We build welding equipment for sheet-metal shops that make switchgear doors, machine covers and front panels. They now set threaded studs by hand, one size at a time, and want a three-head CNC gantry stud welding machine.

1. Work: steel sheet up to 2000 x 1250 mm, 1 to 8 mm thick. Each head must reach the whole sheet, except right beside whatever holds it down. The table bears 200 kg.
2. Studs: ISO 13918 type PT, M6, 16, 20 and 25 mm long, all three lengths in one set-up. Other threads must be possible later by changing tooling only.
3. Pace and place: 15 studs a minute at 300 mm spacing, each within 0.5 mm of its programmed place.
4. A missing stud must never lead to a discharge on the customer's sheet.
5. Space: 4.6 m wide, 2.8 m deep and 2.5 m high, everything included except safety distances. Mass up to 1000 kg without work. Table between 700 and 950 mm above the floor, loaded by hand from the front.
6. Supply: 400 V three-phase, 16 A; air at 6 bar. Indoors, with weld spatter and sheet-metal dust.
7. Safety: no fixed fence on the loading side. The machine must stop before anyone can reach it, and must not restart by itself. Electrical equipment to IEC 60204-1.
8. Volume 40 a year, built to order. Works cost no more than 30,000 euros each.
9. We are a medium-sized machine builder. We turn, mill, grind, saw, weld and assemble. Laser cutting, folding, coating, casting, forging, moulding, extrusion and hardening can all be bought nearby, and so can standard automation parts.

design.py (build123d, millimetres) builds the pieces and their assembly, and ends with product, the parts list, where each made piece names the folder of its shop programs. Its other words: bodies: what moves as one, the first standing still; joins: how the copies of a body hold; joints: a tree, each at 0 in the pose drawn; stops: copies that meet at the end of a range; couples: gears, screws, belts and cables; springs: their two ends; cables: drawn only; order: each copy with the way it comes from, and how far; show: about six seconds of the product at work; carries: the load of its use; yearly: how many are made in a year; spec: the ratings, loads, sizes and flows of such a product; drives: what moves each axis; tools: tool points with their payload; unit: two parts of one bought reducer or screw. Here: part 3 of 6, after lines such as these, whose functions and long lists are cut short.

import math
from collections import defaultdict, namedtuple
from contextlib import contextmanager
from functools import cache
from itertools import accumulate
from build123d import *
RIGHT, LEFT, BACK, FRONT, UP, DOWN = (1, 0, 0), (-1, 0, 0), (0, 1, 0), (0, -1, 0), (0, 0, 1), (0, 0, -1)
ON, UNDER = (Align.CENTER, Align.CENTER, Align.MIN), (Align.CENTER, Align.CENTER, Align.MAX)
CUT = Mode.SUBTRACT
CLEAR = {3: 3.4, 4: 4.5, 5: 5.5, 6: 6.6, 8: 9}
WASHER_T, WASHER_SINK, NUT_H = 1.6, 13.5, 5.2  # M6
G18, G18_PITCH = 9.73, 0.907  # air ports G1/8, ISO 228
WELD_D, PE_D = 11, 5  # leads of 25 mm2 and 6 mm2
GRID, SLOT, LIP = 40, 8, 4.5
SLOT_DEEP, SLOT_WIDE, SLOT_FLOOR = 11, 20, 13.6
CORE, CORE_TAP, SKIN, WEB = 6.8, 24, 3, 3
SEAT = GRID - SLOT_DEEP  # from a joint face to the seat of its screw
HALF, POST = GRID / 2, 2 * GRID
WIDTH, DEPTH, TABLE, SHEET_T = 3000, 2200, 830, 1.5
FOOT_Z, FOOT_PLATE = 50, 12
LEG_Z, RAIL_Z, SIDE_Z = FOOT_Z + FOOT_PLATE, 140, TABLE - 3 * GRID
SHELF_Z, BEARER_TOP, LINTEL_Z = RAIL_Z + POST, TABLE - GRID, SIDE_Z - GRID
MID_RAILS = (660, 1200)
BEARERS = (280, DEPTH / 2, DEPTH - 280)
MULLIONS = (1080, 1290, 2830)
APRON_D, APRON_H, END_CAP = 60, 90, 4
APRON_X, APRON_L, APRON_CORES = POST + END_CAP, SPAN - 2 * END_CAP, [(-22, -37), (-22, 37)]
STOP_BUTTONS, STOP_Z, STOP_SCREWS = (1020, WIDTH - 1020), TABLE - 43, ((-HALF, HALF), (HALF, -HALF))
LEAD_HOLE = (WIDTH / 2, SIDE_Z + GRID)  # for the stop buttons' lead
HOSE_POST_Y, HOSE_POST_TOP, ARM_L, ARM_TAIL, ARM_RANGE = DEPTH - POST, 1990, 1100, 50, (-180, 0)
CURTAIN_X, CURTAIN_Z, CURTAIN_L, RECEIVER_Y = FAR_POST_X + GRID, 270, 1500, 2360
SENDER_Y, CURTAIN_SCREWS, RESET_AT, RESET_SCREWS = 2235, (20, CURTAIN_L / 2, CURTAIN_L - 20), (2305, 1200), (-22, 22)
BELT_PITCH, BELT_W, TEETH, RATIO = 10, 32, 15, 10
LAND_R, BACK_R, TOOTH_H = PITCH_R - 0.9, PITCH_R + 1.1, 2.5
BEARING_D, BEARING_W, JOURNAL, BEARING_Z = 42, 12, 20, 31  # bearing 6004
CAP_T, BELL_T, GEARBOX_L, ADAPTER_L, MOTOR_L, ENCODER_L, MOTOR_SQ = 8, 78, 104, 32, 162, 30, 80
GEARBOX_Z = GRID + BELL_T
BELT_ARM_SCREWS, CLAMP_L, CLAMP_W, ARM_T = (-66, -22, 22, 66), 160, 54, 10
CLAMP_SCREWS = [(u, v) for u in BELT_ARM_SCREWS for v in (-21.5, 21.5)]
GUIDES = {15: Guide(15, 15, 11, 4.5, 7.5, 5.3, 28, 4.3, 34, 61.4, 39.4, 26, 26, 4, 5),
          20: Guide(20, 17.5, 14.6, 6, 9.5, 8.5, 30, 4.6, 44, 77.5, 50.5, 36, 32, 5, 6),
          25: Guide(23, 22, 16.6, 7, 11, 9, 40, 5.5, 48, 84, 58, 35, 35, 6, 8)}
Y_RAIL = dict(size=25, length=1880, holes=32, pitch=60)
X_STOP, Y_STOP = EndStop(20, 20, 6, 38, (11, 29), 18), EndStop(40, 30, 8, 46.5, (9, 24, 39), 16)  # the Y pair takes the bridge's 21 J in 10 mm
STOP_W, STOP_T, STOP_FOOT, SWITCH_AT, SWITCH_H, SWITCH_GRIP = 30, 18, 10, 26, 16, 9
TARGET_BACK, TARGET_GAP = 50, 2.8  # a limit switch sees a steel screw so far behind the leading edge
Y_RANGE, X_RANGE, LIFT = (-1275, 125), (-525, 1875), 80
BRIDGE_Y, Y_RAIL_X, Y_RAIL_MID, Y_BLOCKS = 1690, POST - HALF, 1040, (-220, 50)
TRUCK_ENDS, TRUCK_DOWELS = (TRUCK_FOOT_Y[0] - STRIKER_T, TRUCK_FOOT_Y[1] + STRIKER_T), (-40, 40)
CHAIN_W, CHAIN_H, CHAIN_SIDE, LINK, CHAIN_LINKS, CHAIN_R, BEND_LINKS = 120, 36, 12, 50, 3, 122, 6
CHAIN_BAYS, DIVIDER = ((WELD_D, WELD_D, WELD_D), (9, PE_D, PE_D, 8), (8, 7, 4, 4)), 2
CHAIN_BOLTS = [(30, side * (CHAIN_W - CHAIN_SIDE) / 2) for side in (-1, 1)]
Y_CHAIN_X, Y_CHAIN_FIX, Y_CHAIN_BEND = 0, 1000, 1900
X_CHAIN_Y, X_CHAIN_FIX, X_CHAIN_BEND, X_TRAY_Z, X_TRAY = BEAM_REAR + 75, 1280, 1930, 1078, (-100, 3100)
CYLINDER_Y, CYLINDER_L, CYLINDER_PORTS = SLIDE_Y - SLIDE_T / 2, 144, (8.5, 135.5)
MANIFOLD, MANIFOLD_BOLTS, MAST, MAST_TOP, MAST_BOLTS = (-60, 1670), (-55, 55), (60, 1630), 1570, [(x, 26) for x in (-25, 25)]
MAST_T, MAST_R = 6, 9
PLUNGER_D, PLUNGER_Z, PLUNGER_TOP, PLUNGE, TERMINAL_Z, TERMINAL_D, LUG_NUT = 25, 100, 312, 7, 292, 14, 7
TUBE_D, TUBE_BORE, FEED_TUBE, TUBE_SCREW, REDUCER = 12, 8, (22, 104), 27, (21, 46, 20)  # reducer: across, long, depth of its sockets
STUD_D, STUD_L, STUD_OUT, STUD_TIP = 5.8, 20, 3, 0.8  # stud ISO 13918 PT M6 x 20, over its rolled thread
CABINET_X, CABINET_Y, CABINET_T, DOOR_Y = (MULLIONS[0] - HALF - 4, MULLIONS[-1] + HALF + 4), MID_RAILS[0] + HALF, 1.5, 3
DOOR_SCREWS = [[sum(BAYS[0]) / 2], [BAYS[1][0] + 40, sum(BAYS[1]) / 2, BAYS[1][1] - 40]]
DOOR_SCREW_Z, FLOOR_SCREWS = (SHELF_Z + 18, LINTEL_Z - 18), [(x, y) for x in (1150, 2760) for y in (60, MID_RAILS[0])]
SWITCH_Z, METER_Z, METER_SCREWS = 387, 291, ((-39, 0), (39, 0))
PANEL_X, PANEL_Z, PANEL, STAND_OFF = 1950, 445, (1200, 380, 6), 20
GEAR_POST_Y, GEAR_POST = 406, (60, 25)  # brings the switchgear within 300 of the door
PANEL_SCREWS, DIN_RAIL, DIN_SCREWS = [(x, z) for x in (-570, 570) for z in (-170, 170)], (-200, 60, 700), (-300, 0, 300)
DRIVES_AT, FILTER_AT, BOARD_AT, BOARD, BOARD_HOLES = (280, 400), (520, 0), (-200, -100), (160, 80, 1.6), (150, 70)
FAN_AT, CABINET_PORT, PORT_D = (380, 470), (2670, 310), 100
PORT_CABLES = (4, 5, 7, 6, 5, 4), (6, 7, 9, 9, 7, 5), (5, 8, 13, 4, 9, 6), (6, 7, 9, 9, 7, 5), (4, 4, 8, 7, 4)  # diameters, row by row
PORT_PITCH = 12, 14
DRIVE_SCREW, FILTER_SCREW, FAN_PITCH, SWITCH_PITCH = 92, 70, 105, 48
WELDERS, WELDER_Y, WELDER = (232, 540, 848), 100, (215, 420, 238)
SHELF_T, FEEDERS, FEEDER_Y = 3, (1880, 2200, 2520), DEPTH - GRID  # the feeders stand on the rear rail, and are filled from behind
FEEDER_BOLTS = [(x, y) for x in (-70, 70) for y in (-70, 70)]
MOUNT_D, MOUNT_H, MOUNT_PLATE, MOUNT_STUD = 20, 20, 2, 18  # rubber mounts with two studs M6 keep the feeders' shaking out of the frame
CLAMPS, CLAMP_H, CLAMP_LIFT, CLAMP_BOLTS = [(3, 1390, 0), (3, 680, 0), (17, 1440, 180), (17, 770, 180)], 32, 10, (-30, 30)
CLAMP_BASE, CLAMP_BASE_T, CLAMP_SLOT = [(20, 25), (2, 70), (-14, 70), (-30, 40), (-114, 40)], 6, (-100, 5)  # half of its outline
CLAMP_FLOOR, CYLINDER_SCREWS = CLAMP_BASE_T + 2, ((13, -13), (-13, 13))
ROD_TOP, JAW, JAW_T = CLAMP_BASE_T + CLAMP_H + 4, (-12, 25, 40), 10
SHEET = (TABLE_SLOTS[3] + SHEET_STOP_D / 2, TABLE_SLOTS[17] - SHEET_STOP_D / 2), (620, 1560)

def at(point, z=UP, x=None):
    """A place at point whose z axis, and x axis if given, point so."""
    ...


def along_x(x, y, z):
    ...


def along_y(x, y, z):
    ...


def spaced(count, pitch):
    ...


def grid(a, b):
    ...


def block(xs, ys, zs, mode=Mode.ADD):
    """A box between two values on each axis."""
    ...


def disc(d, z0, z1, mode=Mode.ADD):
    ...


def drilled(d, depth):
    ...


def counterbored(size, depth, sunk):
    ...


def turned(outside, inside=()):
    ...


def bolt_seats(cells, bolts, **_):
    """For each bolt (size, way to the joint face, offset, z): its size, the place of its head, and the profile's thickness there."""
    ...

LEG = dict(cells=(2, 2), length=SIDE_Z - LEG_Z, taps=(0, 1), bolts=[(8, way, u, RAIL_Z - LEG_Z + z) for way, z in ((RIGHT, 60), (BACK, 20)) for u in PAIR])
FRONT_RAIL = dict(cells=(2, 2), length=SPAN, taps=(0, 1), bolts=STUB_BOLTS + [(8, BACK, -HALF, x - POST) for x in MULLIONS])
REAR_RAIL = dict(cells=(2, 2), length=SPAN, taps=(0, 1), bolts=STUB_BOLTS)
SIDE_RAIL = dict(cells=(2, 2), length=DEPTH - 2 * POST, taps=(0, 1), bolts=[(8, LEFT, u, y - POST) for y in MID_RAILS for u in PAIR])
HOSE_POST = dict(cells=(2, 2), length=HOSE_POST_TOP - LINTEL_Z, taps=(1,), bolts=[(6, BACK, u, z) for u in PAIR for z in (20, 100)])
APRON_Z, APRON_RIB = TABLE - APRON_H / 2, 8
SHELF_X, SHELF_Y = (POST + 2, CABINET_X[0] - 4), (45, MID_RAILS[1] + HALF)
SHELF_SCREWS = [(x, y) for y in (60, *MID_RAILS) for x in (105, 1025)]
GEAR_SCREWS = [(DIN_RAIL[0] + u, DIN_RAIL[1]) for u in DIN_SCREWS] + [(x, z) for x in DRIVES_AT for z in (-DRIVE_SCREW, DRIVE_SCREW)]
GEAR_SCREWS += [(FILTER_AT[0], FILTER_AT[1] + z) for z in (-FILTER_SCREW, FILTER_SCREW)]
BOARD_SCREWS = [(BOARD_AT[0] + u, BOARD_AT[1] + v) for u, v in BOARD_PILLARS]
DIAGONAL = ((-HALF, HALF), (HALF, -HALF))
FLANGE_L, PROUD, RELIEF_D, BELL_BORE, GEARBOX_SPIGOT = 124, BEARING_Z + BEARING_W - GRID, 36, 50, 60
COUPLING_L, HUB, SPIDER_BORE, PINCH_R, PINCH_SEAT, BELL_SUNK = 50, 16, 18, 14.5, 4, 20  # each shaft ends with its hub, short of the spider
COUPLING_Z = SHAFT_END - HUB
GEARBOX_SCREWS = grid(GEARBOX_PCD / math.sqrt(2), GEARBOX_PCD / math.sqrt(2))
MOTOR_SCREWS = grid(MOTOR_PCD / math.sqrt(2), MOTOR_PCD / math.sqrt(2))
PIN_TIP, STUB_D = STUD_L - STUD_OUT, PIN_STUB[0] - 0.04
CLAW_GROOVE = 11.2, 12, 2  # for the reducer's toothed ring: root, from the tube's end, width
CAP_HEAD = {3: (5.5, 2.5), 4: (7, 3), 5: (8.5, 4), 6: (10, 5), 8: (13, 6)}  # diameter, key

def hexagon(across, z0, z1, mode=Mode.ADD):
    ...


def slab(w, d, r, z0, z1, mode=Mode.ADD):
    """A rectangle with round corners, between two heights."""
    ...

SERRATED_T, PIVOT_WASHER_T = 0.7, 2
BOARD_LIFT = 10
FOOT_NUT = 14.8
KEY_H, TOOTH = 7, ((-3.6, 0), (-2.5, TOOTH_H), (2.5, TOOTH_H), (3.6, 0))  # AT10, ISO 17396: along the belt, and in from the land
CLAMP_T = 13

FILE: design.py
@cache
def make_belt_clamp():
    """Its teeth take the belt's; z = 0 is the belt's back."""
    land = LAND_R - BACK_R
    with BuildPart() as plate:
        block((-CLAMP_L / 2, CLAMP_L / 2), (-CLAMP_W / 2, CLAMP_W / 2), (land - CLAMP_T, land))
        with BuildSketch(Plane.XZ):
            with Locations(*[(x, land) for x in spaced(CLAMP_L // BELT_PITCH, BELT_PITCH)]):
                Polygon(*[(along, -deep) for along, deep in TOOTH], align=None)
        extrude(amount=CLAMP_W, both=True, mode=CUT)
        with Locations(*CLAMP_SCREWS):
            drilled(6, CLAMP_T - land)
    return plate.part


LINE_SHAFT_X, MOTOR_SHAFT, MOTOR_SPIGOT, MOTOR_FLANGE, CARRIER_TOP = GRID + COUPLING_Z, (19, 35), 70, 8, 78
LINE_SHAFT_L, INPUT_TOP = WIDTH - 2 * LINE_SHAFT_X, GEARBOX_L + ADAPTER_L - 5
PINCHES = {"Coupling": (6, (HUB / 2, COUPLING_L - HUB / 2)), "Line shaft": (6, (HUB / 2, LINE_SHAFT_L - HUB / 2)), "Gearbox input": (4, (INPUT_TOP - HUB / 2,))}


def clamping_hubs(name, outside, inside):
    """A turned body whose hubs are slit, each with a screw across the slit."""
    size, hubs = PINCHES[name]
    with BuildPart() as piece:
        add(turned(outside, inside))
        for z in hubs:
            block((0, GRID), (-0.75, 0.75), (z - HUB / 2, z + HUB / 2), CUT)
            with Locations(at((PINCH_R, 0, z), BACK)):
                disc(CAP_HEAD[size][0] + 0.5, PINCH_SEAT, GRID, CUT)
                disc(CLEAR[size], 0, PINCH_SEAT, CUT)
                drilled(size, 10)
    return piece.part


def make_coupling():
    return clamping_hubs("Coupling", [(40, 0), (40, HUB), (36, HUB), (36, COUPLING_L - HUB), (40, COUPLING_L - HUB), (40, COUPLING_L)],
                         [(JOURNAL, 0), (JOURNAL, HUB + 1), (SPIDER_BORE, HUB + 1), (SPIDER_BORE, COUPLING_L - HUB - 1), (JOURNAL, COUPLING_L - HUB - 1),
                          (JOURNAL, COUPLING_L)])


def make_line_shaft():
    length = LINE_SHAFT_L
    return clamping_hubs("Line shaft", [(48, 0), (48, 60), (45, 60), (45, length - 60), (48, length - 60), (48, length)],
                         [(JOURNAL, 0), (JOURNAL, 50), (41, 50), (41, length - 50), (JOURNAL, length - 50), (JOURNAL, length)])


def make_gearbox_housing():
    """z = 0 is its output face; the motor is toward +z."""
    with BuildPart() as housing:
        add(turned([(GEARBOX_SPIGOT, -3), (GEARBOX_SPIGOT, 0), (MOTOR_SQ, 0), (MOTOR_SQ, 38), (MOTOR_SQ - 2, 39), (MOTOR_SQ, 40), (MOTOR_SQ, GEARBOX_L)],
                   [(JOURNAL + 0.06, -3), (JOURNAL + 0.06, 40), (60, 40), (60, GEARBOX_L)]))
        with Locations(*[at((x, y, 0), DOWN) for x, y in GEARBOX_SCREWS]):
            drilled(6, 15)
    return housing.part


def make_gearbox_adapter():
    with BuildPart() as adapter:
        slab(MOTOR_SQ, MOTOR_SQ, 6, 0, ADAPTER_L)
        disc(40.06, 0, ADAPTER_L, CUT)
        with Locations(at((PINCH_R, MOTOR_SQ / 2, INPUT_TOP - HUB / 2 - GEARBOX_L), BACK)):
            drilled(8, MOTOR_SQ / 2 - PINCH_SEAT)
        with Locations((0, 0, ADAPTER_L)):
            drilled(MOTOR_SPIGOT + 0.05, 4)
            with Locations(*MOTOR_SCREWS):
                drilled(5, 12)
    return adapter.part


def make_gearbox_output():
    return turned([(JOURNAL, COUPLING_Z + COUPLING_L - HUB - GEARBOX_Z), (JOURNAL, 40.03), (58, 40.03), (58, CARRIER_TOP)])


def make_gearbox_input():
    low, top = CARRIER_TOP + 0.03, INPUT_TOP
    return clamping_hubs("Gearbox input", [(56, low), (56, GEARBOX_L - 0.03), (40, GEARBOX_L - 0.03), (40, top)],
                         [(0, low), (0, top - 32), (MOTOR_SHAFT[0], top - 32), (MOTOR_SHAFT[0], top)])


PLUGS = (MOTOR_L - 45, MOTOR_L - 15)


def make_motor_case():
    """z = 0 is its flange's face; its two plugs lie underneath."""
    with BuildPart() as case:
        slab(MOTOR_SQ, MOTOR_SQ, 6, 0, MOTOR_FLANGE)
        with BuildSketch():
            RegularPolygon(MOTOR_SQ / 2, 8, major_radius=False, rotation=22.5)
        extrude(amount=MOTOR_L)
        disc(MOTOR_SPIGOT, -3, 0)
        disc(MOTOR_SHAFT[0] + 0.06, -3, MOTOR_L, CUT)
        disc(44, 25, MOTOR_L - 25, CUT)
        with Locations(*MOTOR_SCREWS):
            disc(CLEAR[5], 0, MOTOR_FLANGE, CUT)
        with Locations(*[at((0, -MOTOR_SQ / 2, z), FRONT) for z in PLUGS]):
            disc(18, 0, 12)
    return case.part


def make_motor_rotor():
    d, out = MOTOR_SHAFT
    return turned([(d, -out), (d, 25.03), (43, 25.03), (43, MOTOR_L - 25.03), (d, MOTOR_L - 25.03), (d, MOTOR_L + 8)])


def encoder():
    with BuildPart() as cap:
        with BuildSketch():
            RegularPolygon(MOTOR_SQ / 2 - 1, 8, major_radius=False, rotation=22.5)
        extrude(amount=ENCODER_L)
        chamfer(cap.edges().group_by(Axis.Z)[-1], 3)
        disc(60, 0, ENCODER_L - 4, CUT)
    return cap.part


def make_y_encoder():
    return encoder()


def make_x_encoder():
    return encoder()


def buffer(spec):
    d, length = spec.buffer_d, spec.buffer_l
    return turned([(spec.thread, -STOP_T), (spec.thread, 0), (d, 0), (d, length - 2), (d - 4, length)])


def make_buffer():
    return buffer(X_STOP)


def make_y_buffer():
    return buffer(Y_STOP)


def make_limit_switch():
    with BuildPart() as switch:
        with Locations((8, 0)):
            slab(GRID, 26, 2, 0, SWITCH_H)
        with Locations((0, 0, SWITCH_H)):
            counterbored(6, SWITCH_H, SWITCH_H - SWITCH_GRIP)
    return switch.part


CHAIN_INSIDE, CHAIN_LINES = CHAIN_W - 2 * CHAIN_SIDE, [(d, bay) for bay, lines in enumerate(CHAIN_BAYS) for d in lines]
LINE_ROOM = (CHAIN_INSIDE - DIVIDER * (len(CHAIN_BAYS) - 1)) / sum(map(sum, CHAIN_BAYS))  # for each mm of a line's diameter
CHAIN_LANES = [(end - d / 2) * LINE_ROOM + bay * DIVIDER - CHAIN_INSIDE / 2 for (d, bay), end in zip(CHAIN_LINES, accumulate(d for d, _ in CHAIN_LINES))]
DIVIDERS = [end * LINE_ROOM + (bay + 0.5) * DIVIDER - CHAIN_INSIDE / 2 for bay, end in enumerate(accumulate(map(sum, CHAIN_BAYS[:-1])))]


@cache
def chain_link():
    """About its middle, along x: two side plates, two crossbars and the dividers."""
    with BuildPart() as link:
        with BuildSketch(*[Plane.XZ.offset(side * (CHAIN_W - CHAIN_SIDE) / 2) for side in (-1, 1)]):
            RectangleRounded(LINK + 4, CHAIN_H, 7)
        extrude(amount=CHAIN_SIDE / 2, both=True)
        with Locations(*[(0, 0, z) for z in spaced(2, CHAIN_H - 3)]):
            Box(20, CHAIN_INSIDE, 3)
        with Locations(*[(0, y) for y in DIVIDERS]):
            Box(20, DIVIDER, CHAIN_H)
    return link.part


@cache
def make_chain_end():
    """The end bracket and first links of a cable chain, along x from the origin, on z = 0."""
    link = chain_link()
    with BuildPart() as chain:
        with Locations(*[((k + 0.5) * LINK, 0, CHAIN_H / 2) for k in range(CHAIN_LINKS)]):
            add(link)
        with Locations(*[(0, y, 1.5) for y in CHAIN_LANES]):  # the comb: each line is tied to a tooth
            Box(32, 3, 3)
        split(bisect_by=Plane.YZ.offset(CHAIN_LINKS * LINK), keep=Keep.BOTTOM)
        with Locations(*[at((x, y, 0), DOWN) for x, y in CHAIN_BOLTS]):
            drilled(6, 16)
    return chain.part


def chain_run(bend):
    """The links that lie in the tray and rise in the bend, which starts so far from the fixed end."""
    link, turn = chain_link(), 2 * math.asin(LINK / 2 / CHAIN_R)
    with BuildPart() as chain:
        with Locations(*[((k + 0.5) * LINK, 0, CHAIN_H / 2) for k in range(CHAIN_LINKS, bend // LINK)]):
            add(link)
        with Locations(*[Pos(bend, 0, CHAIN_H / 2 + CHAIN_R) * Rot(0, -math.degrees((k + 0.5) * turn), 0) * Pos(0, 0, -CHAIN_R * math.cos(turn / 2))
                         for k in range(BEND_LINKS)]):
            add(link)
        split(bisect_by=Plane.YZ.offset(CHAIN_LINKS * LINK))
    return chain.part


def make_y_chain():
    return chain_run(Y_CHAIN_BEND - Y_CHAIN_FIX)


def make_x_chain():
    return chain_run(X_CHAIN_BEND - X_CHAIN_FIX)


# ---------------------------------------------------------------- bought: air

HOSE_D = 10  # 8 bore
ROD_D, ROD_SHOULDER, ROD_THREAD, CYLINDER_CAP, CYLINDER_D, BARREL_D = 10, 28, 22, 17, 30, 26.5


def make_lift_cylinder():
    """ISO 6432, 25 bore; z = 0 is the shoulder, the nose points down, the ports to the rear."""
    top = CYLINDER_L - CYLINDER_CAP
    with BuildPart() as barrel:
        add(turned([(22, -22), (22, 0), (CYLINDER_D, 0), (CYLINDER_D, CYLINDER_CAP), (BARREL_D, CYLINDER_CAP), (BARREL_D, top), (CYLINDER_D, top),
                    (CYLINDER_D, CYLINDER_L)],
                   [(ROD_D + 0.06, -22), (ROD_D + 0.06, CYLINDER_CAP), (25, CYLINDER_CAP), (25, top), (0, top), (0, CYLINDER_L)]))
        with Locations(*[at((0, CYLINDER_D / 2, z), BACK) for z in CYLINDER_PORTS]):
            drilled(G18, 7)
    return barrel.part


def make_lift_rod():
    low, top = CYLINDER_CAP + LIFT, CYLINDER_L - CYLINDER_CAP
    return turned([(ROD_D, -ROD_SHOULDER - ROD_THREAD), (ROD_D, low), (24.94, low), (24.94, top)])


def fitting(thread, deep, across, long):
    """A push-in fitting; z = 0 is the port's face."""
    with BuildPart() as piece:
        disc(thread, -deep, 0)
        hexagon(across, 0, long / 2)
        disc(across - 1, 0, long)
        disc(2.5, -deep, long, CUT)
    return piece.part


THROTTLE_NECK, THROTTLE_L = (12, 15), 36


def make_pin_throttle():
    """Meters the air into the loading piston's bore, and lets it out freely."""
    d, high = THROTTLE_NECK
    with BuildPart() as valve:
        disc(G18, -6, 0)
        disc(d, 0, THROTTLE_L)
        hexagon(14, high, high + 7)
        with Locations(at((0, 0, THROTTLE_L - 8), RIGHT)):
            disc(8, 0, 15)  # needle's knob
        disc(2.5, -6, THROTTLE_L, CUT)
    return valve.part


def make_tube_reducer():
    """From the feed hose to the feed tube, which ends at z = 0; its bore is theirs."""
    (across, long, socket), (root, back, width), way = REDUCER, CLAW_GROOVE, TUBE_D + 0.1
    return turned([(across, -socket), (across, 0), (across - 3, long - 2 * socket), (across - 3, long - socket)],
                  [(way, -socket), (way, 0.1 - back), (root + 0.1, width - back - 0.1), (way, width - back - 0.1), (way, 0), (TUBE_BORE, 0),
                   (TUBE_BORE, long - 2 * socket), (HOSE_D, long - 2 * socket), (HOSE_D, long - socket)])


def flow_control():
    with BuildPart() as valve:
        add(fitting(G18, 6, 13, 22))
        disc(8, 22, 30)  # needle's knob
        with Locations(at((0, 0, 15), BACK)):
            disc(11, 0, 22)
    return valve.part


def make_flow_control():
    return flow_control()


def make_holding_valve():
    """Keeps the head up when the air fails."""
    with BuildPart() as valve:
        add(flow_control())
        with Locations(at((0, 0, 15), LEFT)):
            disc(8, 0, 16)  # pilot port
    return valve.part


def make_reed_switch():
    """Its clip holds on the barrel."""
    with BuildPart() as switch:
        disc(BARREL_D + 2, -4, 4)
        block((-20, 20), (2, 20), (-4, 4), CUT)
        block((-4, 4), (-BARREL_D / 2 - 7, 0), (-11, 11))
        disc(BARREL_D, -11, 11, CUT)
    return switch.part


VALVES, VALVE_PITCH, MANIFOLD_H, PORT_Z = 6, 16, 12, (22, 36)
# Valves 1 to 3 are 5/2, with two work ports; 4 to 6 are 3/2, with one
VALVE_PORTS = [[(x, -35, z) for z in PORT_Z[:2 if k < 3 else 1]] for k, x in enumerate(spaced(VALVES, VALVE_PITCH))]


def make_valve_terminal():
    with BuildPart() as terminal:
        slab(124, 70, 3, 0, MANIFOLD_H)
        with GridLocations(VALVE_PITCH, 1, VALVES, 1):
            block((-7.5, 7.5), (-35, 35), (MANIFOLD_H, 44))
            block((-7.5, 7.5), (10, 35), (44, 62))  # solenoids
        with Locations(*[(x, 0, MANIFOLD_H) for x in MANIFOLD_BOLTS]):
            drilled(CLEAR[6], MANIFOLD_H)
        with Locations(*[at(port, FRONT) for port in sum(VALVE_PORTS, [])]):
            drilled(5, 6)
    return terminal.part


BRANCHES, BRANCH_L = (-4.5, 4.5), 24


def make_y_fitting():
    """z = 0 is the port's face."""
    with BuildPart() as piece:
        disc(5, -4, 0)
        hexagon(8, 0, 6)
        slab(10, 19, 4.5, 6, BRANCH_L)
        with Locations(*[(0, y, BRANCH_L) for y in BRANCHES]):
            drilled(4, 12)
    return piece.part


REGULATOR_BOLTS, AIR_MODULE, AIR_MODULE_X = (-10, 10), 40, 45  # a valve on each side of the regulator


def make_air_regulator():
    """With its filter bowl and gauge, between its two valves; z = 0 is the panel, y is up."""
    with BuildPart() as unit:
        slab(50, 50, 4, 0, 55)
        add([Pos(-AIR_MODULE_X, 0) * shut_off_valve(), Pos(AIR_MODULE_X, 0) * dump_valve()])
        disc(40, 55, 70)
        with Locations(at((0, 0, 30), BACK)):
            disc(34, 0, 70)
            disc(42, -120, 0)
        with Locations(*[at((x, 0, 0), DOWN) for x in REGULATOR_BOLTS]):
            drilled(6, 12)
    return unit.part


def shut_off_valve():
    """Takes the shop's hose; shut, it vents the machine, and its knob takes a padlock."""
    with BuildPart() as valve:
        slab(AIR_MODULE, 50, 4, 5, 55)
        with Locations(at((0, 0, 30), BACK)):
            disc(34, 0, 42)
            slab(8, 34, 3, 42, 60)
        with Locations(at((4, 52, 30), RIGHT)):
            drilled(7, 8)
        with Locations(at((-AIR_MODULE / 2, 0, 30), LEFT)):
            drilled(11.8, 12)  # G1/4, ISO 228
    return valve.part


def dump_valve():
    """Vents the machine unless its coil is on, and fills it slowly."""
    with BuildPart() as valve:
        slab(AIR_MODULE, 50, 4, 5, 55)
        block((-11, 11), (25, 65), (15, 45))  # coil
        with Locations(at((0, 0, 22), FRONT)):
            disc(18, 0, 65)  # silencer
    return valve.part


def make_clamp_cylinder():
    """Its rod has flats, so that the jaw can't turn; z = 0 is the table."""
    top = CLAMP_BASE_T + CLAMP_H
    with BuildPart() as body:
        slab(GRID, GRID, 5, CLAMP_BASE_T, top)
        disc(25, CLAMP_FLOOR, top - 10, CUT)
        slab(12.06, 10.06, 2, CLAMP_FLOOR, top, CUT)
        with Locations(*[at((x, y, CLAMP_BASE_T), DOWN) for x, y in CYLINDER_SCREWS]):
            drilled(5, 16)
    return body.part


def make_clamp_rod():
    low = CLAMP_FLOOR + 2
    with BuildPart() as rod:
        disc(24.94, low, CLAMP_BASE_T + CLAMP_H - 10 - CLAMP_LIFT)
        slab(12, 10, 2, low, ROD_TOP)
        disc(6, ROD_TOP - 14, ROD_TOP, CUT)
    return rod.part


LUG_T, LUG_D, LUG_REACH, LUG_BARREL = 3, 26, 22, (13, 26)
BOOT_WALL, BOOT_SKIRT, BOOT_STRETCH = 2, 3, 0.9


def make_weld_lug():
    """Bent up for its cable."""
    with BuildPart() as lug:
        disc(LUG_D, 0, LUG_T)
        block((-6, 6), (-LUG_REACH, 0), (0, LUG_T))
        with Locations((0, -LUG_REACH)):
            disc(LUG_BARREL[0], 0, LUG_BARREL[1])
        disc(TERMINAL_D + 0.5, 0, LUG_T, CUT)
    return lug.part


def make_terminal_boot():
    """Covers the lug, its nuts and the plunger's end, and grips the lug's barrel and the throttle's neck; z = 0 is the lug's underside."""
    barrel, high = LUG_BARREL
    with BuildPart() as boot:
        with BuildSketch(Plane.XY.offset(-BOOT_SKIRT)):
            Circle((LUG_D + 1) / 2 + BOOT_WALL)
            with Locations((0, -LUG_REACH / 2)):
                SlotCenterToCenter(LUG_REACH, barrel + 2 * BOOT_WALL, rotation=90)
        extrude(amount=BOOT_SKIRT + high + BOOT_WALL)
        fillet(boot.edges().group_by(Axis.Z)[-1], BOOT_WALL)
        disc(LUG_D + 1, -BOOT_SKIRT, high, CUT)
        disc(THROTTLE_NECK[0] - BOOT_STRETCH, high, high + BOOT_WALL, CUT)
        block((-6.2, 6.2), (-LUG_REACH, 0), (-BOOT_SKIRT, LUG_T), CUT)
        with Locations((0, -LUG_REACH)):
            disc(barrel - BOOT_STRETCH, -BOOT_SKIRT, high, CUT)
            disc(WELD_D, high, high + BOOT_WALL, CUT)
    return boot.part


def make_earth_lug():
    with BuildPart() as lug:
        disc(16, 0, LUG_T)
        block((-16, 0), (-6, 6), (0, LUG_T))
        with Locations(at((-14, 0, 7), LEFT)):
            disc(14, 0, 24)
        disc(CLEAR[6], 0, LUG_T, CUT)
    return lug.part


FLANGE_D, FLANGE_T, TAG_T, TAG_L, EARTH_STUD_L = 7.5, 1, 1, 26, 10
STUD = [(0.75, -STUD_OUT - STUD_TIP), (0.75, -STUD_OUT), (FLANGE_D, -STUD_OUT), (FLANGE_D, FLANGE_T - STUD_OUT), (STUD_D, FLANGE_T - STUD_OUT),
        (STUD_D, PIN_TIP)]


def make_stud():
    return turned(STUD)


def make_earth_stud():
    return turned([(FLANGE_D, 0), (FLANGE_D, FLANGE_T), (6, FLANGE_T), (6, EARTH_STUD_L)])


def make_earth_tag():
    """Its lead leaves toward +x."""
    with BuildPart() as tag:
        disc(12, 0, TAG_T)
        block((0, 12), (-2.8, 2.8), (0, TAG_T))
        with Locations(at((10, 0, 3.5), RIGHT)):
            disc(6.6, 0, TAG_L - 10)
        disc(6.4, 0, TAG_T, CUT)
    return tag.part


def make_work_sheet():
    """With the studs that are set already."""
    with BuildPart() as sheet:
        block(*SHEET, (0, SHEET_T))
        with Locations((1150, 900, SHEET_T)):
            with GridLocations(300, 300, 4, 2):
                disc(STUD_D, 0, STUD_L)
    return sheet.part


def make_mount_lower_plate():
    return turned([(5, -MOUNT_STUD), (6, 0.5 - MOUNT_STUD), (6, 0), (MOUNT_D, 0), (MOUNT_D, MOUNT_PLATE)])


def make_mount_rubber():
    return turned([(MOUNT_D, MOUNT_PLATE), (MOUNT_D, MOUNT_H - MOUNT_PLATE)])


def make_mount_upper_plate():
    tip = MOUNT_H + MOUNT_STUD
    return turned([(MOUNT_D, MOUNT_H - MOUNT_PLATE), (MOUNT_D, MOUNT_H), (6, MOUNT_H), (6, tip - 0.5), (5, tip)])


def make_feeder_base():
    with BuildPart() as base:
        add(turned([(240, 0), (240, 20), (220, 20), (220, 160), (120, 170)]))
        block((-35, 35), (100, 170), (20, 250))  # escapement and its valve
        disc(262, 170, 260, CUT)
        with Locations(*[at((x, y, 0), DOWN) for x, y in FEEDER_BOLTS]):
            drilled(6, MOUNT_STUD + 3)
    return base.part

def make_feeder_bowl():
    """The track climbs the wall in steps."""
    return turned([(200, 170), (260, 200), (260, 260)], [(0, 170), (0, 195), (190, 178), (205, 205), (225, 205), (230, 232), (254, 232), (254, 260)])


# ---------------------------------------------------------------- bought: electrics

WELDER_FEET, WELDER_WALL, BEZEL, SOCKETS, SOCKET_Z, SOCKET_L, PLUG_L = 10, 1.5, 10, (-60, 0, 60), 40, 12, 36
WELDER_FACE, BAND_Z, BROW_Z = WELDER[0] / 2 - 12, (68, 86), (216, 223)
VENT = [(-WELDER_FACE, BAND_Z[1]), (WELDER_FACE, BAND_Z[1]), (WELDER_FACE, 118), (-10, 118), (-38, 146), (-WELDER_FACE, 146)]


@cache
def make_welder_case():
    """Origin: on the shelf, under the middle of its front."""
    (w, d, h), t = WELDER, WELDER_WALL
    with BuildPart() as case:
        block((-w / 2, w / 2), (0, d), (WELDER_FEET, h))
        fillet(case.edges().filter_by(Axis.Y).group_by(Axis.Z)[-1], 12)
        block((t - w / 2, w / 2 - t), (BEZEL + t, d - t), (0, h - 6), CUT)
        block((8 - w / 2, w / 2 - 8), (0, BEZEL), (WELDER_FEET + 8, h - 12), CUT)
        for heights in ((0, BAND_Z[0]), BROW_Z):  # the sockets' recess, and the slot under the brow
            block((-WELDER_FACE, WELDER_FACE), (0, BEZEL + t), heights, CUT)
        with BuildSketch(Plane.XZ):
            Polygon(*VENT, align=None)
            with Locations(*[(x, BAND_Z[0]) for x in spaced(4, 38)]):
                Rectangle(8, 24)
        extrude(amount=BEZEL + t, dir=BACK, mode=CUT)
    return case.part


@cache
def make_welder_chassis():
    (w, d, h), t = WELDER, WELDER_WALL
    with BuildPart() as chassis:
        block((t - w / 2, w / 2 - t), (BEZEL + t, d - t), (WELDER_FEET, WELDER_FEET + 3))
        block((t - w / 2, w / 2 - t), (BEZEL + t, BEZEL + t + 2), (WELDER_FEET, BROW_Z[1] + 5))
        with BuildSketch(Plane.XZ.offset(-BEZEL - t)):
            Polygon(*VENT, align=None)
        extrude(amount=4 + t, dir=FRONT)
        with Locations(*[(0, BEZEL - 4, BAND_Z[1] + 16 + z) for z in spaced(3, 10)]):
            Box(w - 40, 6, 5, mode=CUT)
        with Locations(*[at((x, BEZEL + t, SOCKET_Z), FRONT) for x in SOCKETS]):
            disc(28, 0, SOCKET_L)
        with Locations(*[(x, d / 2 + y) for x, y in grid(w - 50, d - 70)]):
            disc(26, 0, WELDER_FEET)
    return chassis.part


def make_welder_handle():
    with BuildPart() as handle:
        with BuildSketch(Plane.YZ):
            with BuildLine():
                FilletPolyline((-75, 0), (-75, 32), (75, 32), (75, 0), radius=18)
            trace(line_width=12)
        extrude(amount=13, both=True)
    return handle.part


def make_welder_knob():
    return turned([(44, 0), (44, 3), (32, 3), (28, 18)])


def make_welder_plug():
    return turned([(24, 0), (24, 12), (21, 12), (21, 24), (15, PLUG_L)])


def make_welder_display():
    with BuildPart() as display:
        slab(52, 30, 3, 0, 3)
    return display.part


def make_capacitor_bank():
    with BuildPart() as bank:
        with GridLocations(82, 82, 2, 2):
            disc(76, 0, 145)
        block((-55, 55), (-55, 55), (145, 149))  # bus plate
    return bank.part


def make_charging_transformer():
    with BuildPart() as transformer:
        block((-60, 60), (-25, 25), (0, 100))
        slab(78, 96, 14, 20, 80)
    return transformer.part


COLLAR_T = 14


def make_stop_collar():
    """With its two contacts behind the panel, z = 0."""
    with BuildPart() as collar:
        slab(54, 54, 6, 0, COLLAR_T)
        disc(22, -38, 0)
        with Locations(*[(x, y, COLLAR_T) for x, y in STOP_SCREWS]):
            counterbored(4, COLLAR_T, 5)
    return collar.part


def make_stop_button():
    with BuildPart() as button:
        disc(26, 0, 14)
        disc(40, 14, 28)
        fillet(button.edges().group_by(Axis.Z)[-1], 6)
    return button.part


def make_gland():
    with BuildPart() as gland:
        add(turned([(25, -10), (25, 0), (30, 0), (30, 26), (22, 40), (20, 60)], [(16, -10), (16, 60)]))
        hexagon(33, 0, 22)
        disc(16, -10, 60, CUT)
    return gland.part


def grommet(hole, t=CABINET_T):
    return turned([(hole + 5, -2), (hole + 5, 0), (hole, 0), (hole, t), (hole + 1.4, t), (hole, t + 2)], [(hole - 5, -2), (hole - 5, t + 2)])


def make_mast_grommet():
    return grommet(16, MAST_T)


def make_cable_sleeve():
    """Lines the hole through the front bearer and the apron's wall."""
    return turned([(15, -2), (15, 0), (12.08, 0), (12.08, GRID), (11.6, GRID + 4)], [(10, -2), (10, GRID + 4)])


PORT_GRIPS = [(d, u, v) for row, v in zip(PORT_CABLES, spaced(len(PORT_CABLES), PORT_PITCH[1])) for d, u in zip(row, spaced(len(row), PORT_PITCH[0]))]


def make_entry_plate():
    """Grips each cable in a hole of its own."""
    with BuildPart() as plate:
        add(grommet(PORT_D))
        disc(PORT_D - 4, -2, CABINET_T + 2)
        for d, u, v in PORT_GRIPS:
            with Locations((u, v, CABINET_T + 2)):
                drilled(d + 0.2, CABINET_T + 4)
    return plate.part


HOOP, HOOP_SCREW = 76, 16


def make_cable_hoop():
    """Origin: on the profile, under the hoop, whose axis is x."""
    with BuildPart() as hoop:
        with BuildSketch(Plane.YZ):
            with Locations((0, HOOP / 2 + WEB)):
                RectangleRounded(HOOP + 2 * WEB, HOOP + 2 * WEB, 8)
                RectangleRounded(HOOP, HOOP, 8 - WEB, mode=CUT)
        extrude(amount=6, both=True)
        block((0, HOOP_SCREW + 10), (-10, 10), (0, WEB))
        with Locations((HOOP_SCREW, 0, WEB)):
            drilled(CLEAR[6], WEB)
    return hoop.part


HOSE_PITCH = HOSE_D + 0.5


def make_hose_tie():
    """Round the three feed hoses, which run along z."""
    with BuildPart() as tie:
        with BuildSketch():
            SlotCenterToCenter(2 * HOSE_PITCH, HOSE_D + 5)
            SlotCenterToCenter(2 * HOSE_PITCH, HOSE_D, mode=CUT)
        extrude(amount=8, both=True)
    return tie.part


SLOT_PLUG_Y = 127


def make_slot_plug():
    """z = 0 is the profile's face; x runs along the slot."""
    with BuildPart() as piece:
        slab(30, 14, 4, 0, 2)
        with BuildSketch(Plane.YZ):
            with Locations((SLOT / 2, 0)):
                Polygon((0, 0), (-1, 0), (-1, -LIP - 3), (-0.3, -LIP - 3), (0.3, -LIP), (0, -LIP), align=None)
            mirror(about=Plane.YZ)
        extrude(amount=12, both=True)
    return piece.part


def make_desk_socket():
    return turned([(25, -10), (25, 0), (30, 0), (30, 3), (23, 3), (23, 22)], [(0, -10), (0, 8), (19, 8), (19, 22)])


def make_roof_grommet():
    return grommet(16)


def make_mains_inlet():
    """IEC 60309, five poles, 16 A; z = 0 is the rail's face, y is up."""
    with BuildPart() as inlet:
        slab(90, 70, 6, 0, 6)
        slab(56, 66, 10, 6, 120)
        with Locations(at((0, 0, 85), RIGHT)):
            disc(52, 0, 60)
        with Locations(*[(x, y, 6) for x, y in INLET_BOLTS]):
            drilled(CLEAR[6], 6)
    return inlet.part


INLET_Y, INLET_BOLTS = 1200, ((-37, HALF), (37, -HALF))


def curtain(looks):
    """Origin: its foot, on the bracket; its window is turned so far from +x."""
    with BuildPart() as bar:
        with Locations((0, HALF)):
            slab(GRID, GRID, 5, 0, CURTAIN_L)
            with Locations(Rot(0, 0, looks)):
                block((HALF - 1, HALF), (-8, 8), (20, CURTAIN_L - 20), CUT)
        with Locations(*[at((0, 0, z), FRONT) for z in CURTAIN_SCREWS]):
            drilled(6, 12)
    return bar.part


def make_light_curtain():
    return curtain(90)


def make_curtain_sender():
    return curtain(0)


RESET_BOX = 68, 68, 53


def make_reset_box():
    with BuildPart() as box:
        slab(*RESET_BOX[:2], 6, 0, RESET_BOX[2])
        with Locations(*[at((0, v, 0), DOWN) for v in RESET_SCREWS]):
            drilled(6, 12)
    return box.part


def make_reset_button():
    return turned([(30, 0), (30, 9), (23, 9), (23, 11)])


def make_din_rail():
    """IEC 60715, 35 x 7.5."""
    with BuildPart() as piece:
        block((-DIN_RAIL[2] / 2, DIN_RAIL[2] / 2), (-17.5, 17.5), (6.5, 7.5))
        block((-DIN_RAIL[2] / 2, DIN_RAIL[2] / 2), (-13.5, 13.5), (0, 7.5))
        block((-DIN_RAIL[2], DIN_RAIL[2]), (-12.5, 12.5), (1, 7.5), CUT)
        with Locations(*[(x, 0, 1) for x in DIN_SCREWS]):
            drilled(CLEAR[5], 1)
    return piece.part


def rail_unit(w, h, d, poles):
    """A case that clips on the 35 mm rail, with a row of terminals above and below."""
    with BuildPart() as unit:
        block((-w / 2, w / 2), (-h / 2, h / 2), (4, d - 20))
        block((-w / 2, w / 2), (16 - h / 2, h / 2 - 16), (d - 20, d))
        block((-w, w), (-13.6, 13.6), (0, 7.5), CUT)
        block((-w, w), (-17.5, 17.5), (6.5, 7.5), CUT)
        with Locations((0, 0, d - 20)):
            with GridLocations(w / poles, h - 16, poles, 2):
                drilled(min(7, w / poles - 2), 5)
    return unit.part


def make_breaker():
    return rail_unit(54, 85, 75, 3)


def make_contactor():
    return rail_unit(45, 80, 90, 4)


def make_stop_relay():
    return rail_unit(45, 100, 115, 6)


def make_power_supply():
    return rail_unit(63, 125, 120, 4)


def make_controller():
    return rail_unit(150, 100, 75, 10)


def make_terminal_row():
    return rail_unit(100, 60, 50, 10)


def tabbed_unit(w, h, d, screws):
    """A case on a base plate that takes two screws."""
    with BuildPart() as unit:
        slab(w, 2 * screws + 16, 3, 0, 3)
        slab(w, h, 2, 3, d)
        with Locations((0, -screws, 3), (0, screws, 3)):
            drilled(CLEAR[5], 3)
    return unit.part


def make_servo_drive():
    with BuildPart() as drive:
        add(tabbed_unit(70, 168, 160, DRIVE_SCREW))
        with Locations(*[(35, 0, 70 + z) for z in spaced(8, 14)]):
            Box(36, 170, 9, mode=CUT)  # cooling fins
        with Locations(*[(-12, y, 160) for y in (-50, 0, 50)]):
            Box(14, 36, 12, align=ON)  # plugs: motor, encoder, control
    return drive.part


def make_mains_filter():
    return tabbed_unit(60, 120, 60, FILTER_SCREW)


def make_fan():
    with BuildPart() as fan:
        slab(120, 120, 6, 0, 38)
        disc(114, 0, 38, CUT)
        disc(46, 0, 36)
        with PolarLocations(0, 4, 45):
            block((0, 58), (-3, 3), (0, 3))  # struts
        with PolarLocations(38, 5):
            with Locations(Pos(0, 0, 20) * Rot(40, 0, 0)):
                Box(34, 34, 1.5)
        with GridLocations(FAN_PITCH, FAN_PITCH, 2, 2):
            disc(4, 0, 12, CUT)
    return fan.part


def make_switch_body():
    """Behind the panel, z = 0."""
    with BuildPart() as body:
        slab(60, 60, 4, -70, 0)
        disc(6, 0, CABINET_T + 6)
        with GridLocations(SWITCH_PITCH, 1, 2, 1):
            drilled(4, 10)
    return body.part


def make_switch_plate():
    with BuildPart() as plate:
        slab(72, 72, 5, 0, 6)
        disc(6, 0, 6, CUT)
        with Locations(*[(x, 0, 6) for x in spaced(2, SWITCH_PITCH)]):
            counterbored(4, 6, 4.5)
    return plate.part


def make_switch_handle():
    with BuildPart() as handle:
        disc(60, 0, 14)
        slab(14, 56, 5, 14, 32)
    return handle.part


def make_meter():
    with BuildPart() as meter:
        slab(88, 88, 3, 0, 9)
        Box(68, 68, 55, align=UNDER)
        block((-30, 30), (0, 34), (8, 9), CUT)
        with Locations(*METER_SCREWS):
            disc(3, 0, 6, CUT)
    return meter.part


EARTH_WAYS, EARTH_BOLTS = spaced(7, 24), (-100, 100)


def make_earth_block():
    """Joins the three units' earth leads to the four clamps'; z = 0 is the rail's face."""
    with BuildPart() as earth:
        slab(220, 36, 3, 0, 6)
        slab(176, 36, 3, 6, 50)
        with Locations(*[(x, 0, 6) for x in EARTH_BOLTS]):
            drilled(CLEAR[6], 6)
    return earth.part


# ---------------------------------------------------------------- places, bodies and order of assembly

PLACES, BODIES, JOINS, STEPS = defaultdict(list), defaultdict(list, frame=[]), [], [[]]
TURNED_OVER = Rot(0, 180, 0)


def xyz(v):
    return [round(c, 4) + 0.0 for c in Vector(v)]


def point(place, local=(0, 0, 0)):
    return (place * Pos(*local)).position


def heading(place, local=UP):
    return point(place, local) - place.position


def copies(name, places, body="frame"):
    first = len(PLACES[name]) + 1
    PLACES[name] += places
    names = [f"{name}-{k}" for k in range(first, first + len(places))]
    BODIES[body] += names
    return names


def put(names, way=None, travel=0, **how):
    STEPS[-1].append({"put": names, **({"from": xyz(way), "travel": travel} if way else {}), **how})
    return names


def fit(name, place, way=None, travel=0, body="frame", **how):
    return put(copies(name, [place], body), way, travel, **how)[0]


def fit_all(name, places, way, travel, body="frame"):
    return put(copies(name, places, body), way, travel)


def unit(parts, way=None, travel=0):
    """The parts (name, place, body) of one bought unit go in together."""
    return put([copies(name, [place], body)[0] for name, place, body in parts], way, travel)


def join(a, b, how):
    JOINS.append([a, b, how])


@contextmanager
def aside(name, way=None, travel=0, **how):
    """What is built on the bench and goes in as one."""
    STEPS.append([])
    yield
    steps = STEPS.pop()
    STEPS[-1].append({"group": name, "steps": steps})
    put(["@" + name], way, travel, **how)


def fit_outward(name, places, travel, body="frame"):
    """Each copy comes in along its own z."""
    names, by_way = copies(name, places, body), defaultdict(list)
    for copy, place in zip(names, places):
        by_way[tuple(xyz(heading(place)))].append(copy)
    for way, together in by_way.items():
        put(together, way, travel)
    return names


def screws(kind, size, length, seats, body="frame", sunk=0, locked=False):
    locked = locked or kind == "Button" and size > 4  # these clamp thin sheet, too short a grip to stay tight
    return fit_outward(f"{kind} screw M{size}x{length}" + ", thread lock" * locked, seats, length + sunk + 2, body)


def dowels(name, faces, deep, into, body):
    """Each is pressed so deep into the piece."""
    for pin in fit_outward(name, [face * Pos(0, 0, -deep) for face in faces], deep + 2, body):
        join(pin, into, "press")


def slot_nuts(feet, body="frame", room=0):
    """Each drops into its slot and turns a quarter."""
    for foot in feet:
        fit("Slot nut", foot, heading(foot), SLOT_DEEP + 1 + room, body, turn={"at": xyz(foot.position), "axis": xyz(heading(foot)), "angle": 90})


def profile_screws(feet, body="frame", sunk=0):
    """M6 screws on washers, through a profile into the slot nuts of another."""
    fit_outward("Washer", [foot * Pos(0, 0, SEAT) for foot in feet], sunk + 2, body)
    screws("Cap", 6, 40, [foot * Pos(0, 0, SEAT + WASHER_T) for foot in feet], body, sunk)


@contextmanager
def on_slots(feet, grip, body="frame", sunk=0, room=0):
    """What goes on inside lies over slot nuts at feet, and is screwed to them through grip."""
    slot_nuts(feet, body, room)
    yield
    if grip == SEAT:
        profile_screws(feet, body, sunk)
    else:
        length = min(l for l in (12, 16, 20, 60) if l >= grip + 6.5)
        screws("Button" if grip <= 3 else "Cap", 6, length, [foot * Pos(0, 0, grip) for foot in feet], body, sunk + room)


TAGS = {}


def earth_tag(name, seat, body="frame"):
    fit("Serrated washer", seat, heading(seat), 12, body)
    TAGS[name] = seat * Pos(0, 0, SERRATED_T)
    fit("Earth tag", TAGS[name], heading(seat), 12, body)


def earth_stud(name, sheet, place):
    """Welded on, and masked, before the sheet is coated."""
    join(fit("Earth stud", place, heading(place), 5), sheet, "weld")
    earth_tag(name, place * Pos(0, 0, FLANGE_T))
    fit("Nut M6", TAGS[name] * Pos(0, 0, TAG_T), heading(place), 12)


def earth_point(name, foot, body="frame"):
    with on_slots([foot], SERRATED_T + TAG_T, body):
        earth_tag(name, foot, body)


def switch_target(face, gap, length, body):
    """A screw that stands out into the gap where the limit switch is; its nut locks the setting."""
    fit("Nut M6", face, heading(face), 10, body)
    screws("Cap", 6, length, [face * Pos(0, 0, gap - SWITCH_H - TARGET_GAP - 6)], body)


def bolt(profile, places, body="frame", length=50):
    """The M8 bolts that pass through a profile into the cores of those that meet it."""
    seats = [(place * seat, thick) for place in places for size, seat, thick in bolt_seats(**profile) if size == 8]
    screws("Cap", 8, length, [seat for seat, _ in seats], body, max(thick for _, thick in seats) - SEAT)


def feet_under(profile, place, across=True):
    """Where a profile's M6 bolts meet the slots of another, which run across it or along it."""
    return [place * seat * Pos(0, 0, -SEAT) * Rot(0, 0, 90 * across) for size, seat, _ in bolt_seats(**profile) if size == 6]


def capped(name, bar, place, length, ends, body="frame"):
    for end in ends:
        seat = place * (Pos(0, 0, length) if end else Rot(180, 0, 0))
        join(fit(name, seat, heading(seat), 14, body), bar, "press")


def profile_rail(axis, spec, place, blocks, fixed, moving, length):
    """A rail on its screws; the blocks slide on from its end."""
    g = GUIDES[spec["size"]]
    fit(f"{axis} rail", place, heading(place), 3, fixed)
    screws("Cap", g.thread, length, [place * Pos(x, 0, g.h - g.sunk) for x in spaced(spec["holes"], spec["pitch"])], fixed, g.sunk)
    fit_all(f"{axis} block", [place * Pos(x, 0, 0) for x in blocks], heading(place, LEFT), max(blocks) + (spec["length"] + g.block_l) / 2 + 2, moving)


def switch_at(spec):
    return spec.buffer_l + spec.overrun + SWITCH_AT


def end_stop(names, spec, place, body, switched):
    with on_slots([place * Pos(x, 0, 0) for x in spec.bolts], STOP_FOOT, body):
        fit(names[0], place, heading(place), 20, body)
    fit(names[1], place * at((0, 0, spec.high), RIGHT), heading(place, RIGHT), STOP_T, body)
    if switched:
        with on_slots([place * Pos(switch_at(spec), 0, 0)], SWITCH_GRIP, body, SWITCH_H):
            fit("Limit switch", place * Pos(switch_at(spec), 0, 0), heading(place), 20, body)


def foot_under(x, y):
    plate = Pos(x, y, FOOT_Z)
    fit("Foot plate", plate, DOWN, 20)
    screws("Cap", 8, 30, [plate * at((u, v, 0), DOWN) for u, v in DIAGONAL])
    with aside(f"foot at {x:.0f} {y:.0f}", DOWN, 80):
        unit([("Foot stud", Pos(x, y, 0), "frame"), ("Foot base", Pos(x, y, 0), "frame")])
        fit("Foot nut", plate * Pos(0, 0, -FOOT_NUT), UP, 82)


# Lower frame
LOW = RAIL_Z + GRID
SIDE_RAILS = [along_y(GRID, POST, LOW), at((WIDTH - GRID, POST, LOW), BACK, RIGHT)]
LEGS = [Pos(x, y, LEG_Z) * Rot(0, 0, 90 * k)
        for k, (x, y) in enumerate([(GRID, GRID), (WIDTH - GRID, GRID), (WIDTH - GRID, DEPTH - GRID), (GRID, DEPTH - GRID)])]
STUB_LEGS = [Pos(WIDTH / 2, y, LEG_Z) for y in (GRID, DEPTH - GRID)]
LONG_RAILS = [along_x(POST, y, LOW) for y in (GRID, DEPTH - GRID)]
fit("Side rail", SIDE_RAILS[0])
fit_all("Cross rail", [along_x(POST, y, LOW) for y in MID_RAILS], RIGHT, 20)
fit("Side rail", SIDE_RAILS[1], RIGHT, 20)
bolt(SIDE_RAIL, SIDE_RAILS)
fit_all("Leg", LEGS[:2], FRONT, 20)
fit_all("Leg", LEGS[2:], BACK, 20)
fit("Front rail", LONG_RAILS[0], FRONT, 100)
fit("Rear rail", LONG_RAILS[1], BACK, 100)
bolt(LEG, LEGS)
fit_all("Stub leg", STUB_LEGS, DOWN, 20)
fit_all("Mullion", [Pos(x, HALF, SHELF_Z) for x in MULLIONS], UP, 20)
bolt(FRONT_RAIL, LONG_RAILS[:1])
bolt(REAR_RAIL, LONG_RAILS[1:])
for leg in LEGS + STUB_LEGS:
    foot_under(leg.position.X, leg.position.Y)

# Shelf, and what hangs on the lower rails
with on_slots([Pos(x, y, SHELF_Z) for x, y in SHELF_SCREWS], SHELF_T):
    shelf = fit("Shelf", Pos(SHELF_X[0], SHELF_Y[0], SHELF_Z), UP, 20)
INLET = at((0, INLET_Y, LOW), LEFT, FRONT)
EARTH, TABLE_VALVES = at((700, MID_RAILS[1] + HALF, LOW + HALF), BACK, LEFT), at((1150, MID_RAILS[1] + HALF, LOW - HALF), BACK, RIGHT)
Y_FITTINGS = [TABLE_VALVES * at(port, FRONT) for port, in VALVE_PORTS[3:5]]  # each feeds a pair of clamps
with on_slots([INLET * Pos(x, y, 0) for x, y in INLET_BOLTS], 6):
    fit("Mains inlet", INLET, LEFT, 20)
with on_slots([EARTH * Pos(x, 0, 0) for x in EARTH_BOLTS], 6):
    fit("Earth block", EARTH, BACK, 20)
with on_slots([TABLE_VALVES * Pos(x, 0, 0) for x in MANIFOLD_BOLTS], MANIFOLD_H):
    fit("Valve terminal", TABLE_VALVES, BACK, 20)
fit_outward("Y fitting", Y_FITTINGS, 8)
HOOPS = [Pos(x, MID_RAILS[1], SHELF_Z) for x in (1650, 2050, 2450)]
with on_slots([place * Pos(HOOP_SCREW, 0, 0) for place in HOOPS], WEB):
    fit_all("Cable hoop", HOOPS, UP, 20)
earth_point("frame", at((2560, CABINET_Y, LOW + HALF), BACK, RIGHT))

# Cabinet
GEAR = at((PANEL_X, GEAR_POST_Y - STAND_OFF - PANEL[2], PANEL_Z), FRONT, RIGHT)
ON_RAIL = [("Breaker", -510), ("Breaker", -452), ("Breaker", -394), ("Contactor", -330), ("Contactor", -280), ("Stop relay", -232), ("Power supply", -175),
           ("Controller", -50), ("Terminal row", 90)]
FAN = at((CABINET_X[1] - CABINET_T, *FAN_AT), LEFT)


def clinch_nuts(sheet, places):
    for piece in fit_outward("Clinch nut", places, 5):
        join(piece, sheet, "press")


def door_nuts(sheet, z):
    clinch_nuts(sheet, [at((x, DOOR_Y + CABINET_T, z), BACK) for bay in DOOR_SCREWS for x in bay])


with on_slots([Pos(x, y, SHELF_Z) for x, y in FLOOR_SCREWS], CABINET_T), aside("cabinet", UP, 500):
    floor = fit("Cabinet floor", Pos(CABINET_X[0], 0, SHELF_Z))
    door_nuts(floor, DOOR_SCREW_Z[0])
    walls = [fit("Cabinet left side", Pos(CABINET_X[0], 0, SHELF_Z), LEFT, 10), fit("Cabinet left front", Pos(CABINET_X[0] + CABINET_T, 0, SHELF_Z), UP, 10),
             fit("Cabinet right side", Pos(CABINET_X[1] - CABINET_T, 0, SHELF_Z), RIGHT, 10)]
    join(*walls[:2], "weld")
    for x, _ in PANEL_SCREWS[::2]:
        with aside(f"gear post at {PANEL_X + x}", UP, 10):
            walls.append(fit("Gear post", Pos(PANEL_X + x, GEAR_POST_Y, SHELF_Z)))
            for piece in fit_all("Clinch stand-off", [at((PANEL_X + x, GEAR_POST_Y, PANEL_Z + z), FRONT) for _, z in PANEL_SCREWS[:2]], BACK, STAND_OFF + 2):
                join(piece, walls[-1], "press")
    earth_stud("cabinet", walls[0], at((CABINET_X[0] + CABINET_T, 400, 330), RIGHT, UP))
    with aside("cabinet roof", UP, 40):
        roof = fit("Cabinet roof", Pos(CABINET_X[0], 0, LINTEL_Z))
        door_nuts(roof, DOOR_SCREW_Z[1])
    for a, b in [(floor, roof)] + [(wall, other) for wall in walls for other in (floor, roof)]:
        join(a, b, "weld")
    join(fit("Entry plate", at((CABINET_PORT[0], CABINET_Y, CABINET_PORT[1]), FRONT), BACK, 10), floor, "snap")
    fit("Roof grommet", at((LEAD_HOLE[0], 90, LINTEL_Z), DOWN), UP, 10)
    fit("Fan", FAN, LEFT, 20)
    screws("Button", 4, 10, [FAN * at((x, y, -CABINET_T), DOWN) for x, y in grid(FAN_PITCH, FAN_PITCH)])
with aside("switchgear", FRONT, GEAR_POST_Y + 20):
    fit("Mounting plate", GEAR)
    din = fit("DIN rail", GEAR * Pos(*DIN_RAIL[:2]), FRONT, 20)
    screws("Button", 5, 8, [GEAR * Pos(DIN_RAIL[0] + x, DIN_RAIL[1], 1) for x in DIN_SCREWS])
    for piece in put([copies(name, [GEAR * Pos(x, DIN_RAIL[1])])[0] for name, x in ON_RAIL], LEFT, DIN_RAIL[2] + 20):
        join(piece, din, "clamp")
    fit_all("Servo drive", [GEAR * Pos(x, 0) for x in DRIVES_AT], FRONT, 20)
    fit("Mains filter", GEAR * Pos(*FILTER_AT), FRONT, 20)
    screws("Button", 5, 10, [GEAR * Pos(x, y, 3) for x, y in GEAR_SCREWS[len(DIN_SCREWS):]])
    fit_all("Board pillar", [GEAR * Pos(x, y) for x, y in BOARD_SCREWS], FRONT, 10)
    fit("Output board", GEAR * Pos(*BOARD_AT, BOARD_LIFT), FRONT, 20)
    screws("Cap", 3, 6, [GEAR * Pos(x, y, BOARD_LIFT + BOARD[2]) for x, y in BOARD_SCREWS])
screws("Button", 5, 16, [GEAR * Pos(x, y) for x, y in PANEL_SCREWS])

# Upper frame, with the Y rails
SIDES = (-1, 1)


def mirrored(side, x):
    return x if side < 0 else WIDTH - x


SIDE_BEAMS = [along_y(GRID, 0, SIDE_Z + 60), at((WIDTH - GRID, DEPTH, SIDE_Z + 60), FRONT, RIGHT)]
Y_STOPS = [(BRIDGE_Y + TRUCK_ENDS[k] + Y_RANGE[k] + side * (Y_STOP.overrun + Y_STOP.buffer_l), (0, -side, 0)) for k, side in enumerate(SIDES)]
for side, place in zip(SIDES, SIDE_BEAMS):
    with aside(f"side beam {side + 2}", UP, 100):
        beam = fit("Side beam", place)
        guide = at((mirrored(side, Y_RAIL_X), Y_RAIL_MID, SIDE_Z), DOWN, FRONT)
        fit("Y nut strip", guide, FRONT, DEPTH)
        profile_rail("Y", Y_RAIL, guide, [Y_RAIL_MID - BRIDGE_Y - y for y in Y_BLOCKS], "frame", "bridge", 20)
        for y, way in Y_STOPS:
            end_stop(("Y stop block", "Y buffer"), Y_STOP, at((mirrored(side, HALF), y, SIDE_Z), DOWN, way), "frame", side < 0)
        capped("End cap 80 x 120", beam, place, DEPTH, (0, 1))
        if side < 0:
            join(fit("Slot plug", at((0, SLOT_PLUG_Y, place.position.Z), LEFT), LEFT, 10), beam, "snap")
LINTEL, APRON = along_x(POST, HALF, LINTEL_Z + 60), along_x(APRON_X, -APRON_D / 2, APRON_Z)
lintel = fit("Front bearer", LINTEL, UP, 200)
fit("Rear bearer", along_x(POST, DEPTH - HALF, LINTEL_Z + 60), UP, 200)
HOSE_POST_AT = Pos(WIDTH / 2, HOSE_POST_Y, LINTEL_Z)
with on_slots(feet_under(HOSE_POST, HOSE_POST_AT), SEAT, sunk=POST):
    fit("Hose post", HOSE_POST_AT, FRONT, 20)
BEARER_PLACES = [along_x(POST, y, SIDE_Z + GRID) for y in BEARERS]
fit("Cross rail", BEARER_PLACES[0], UP, 150)
fit_all("Table bearer", BEARER_PLACES[1:], UP, 150)
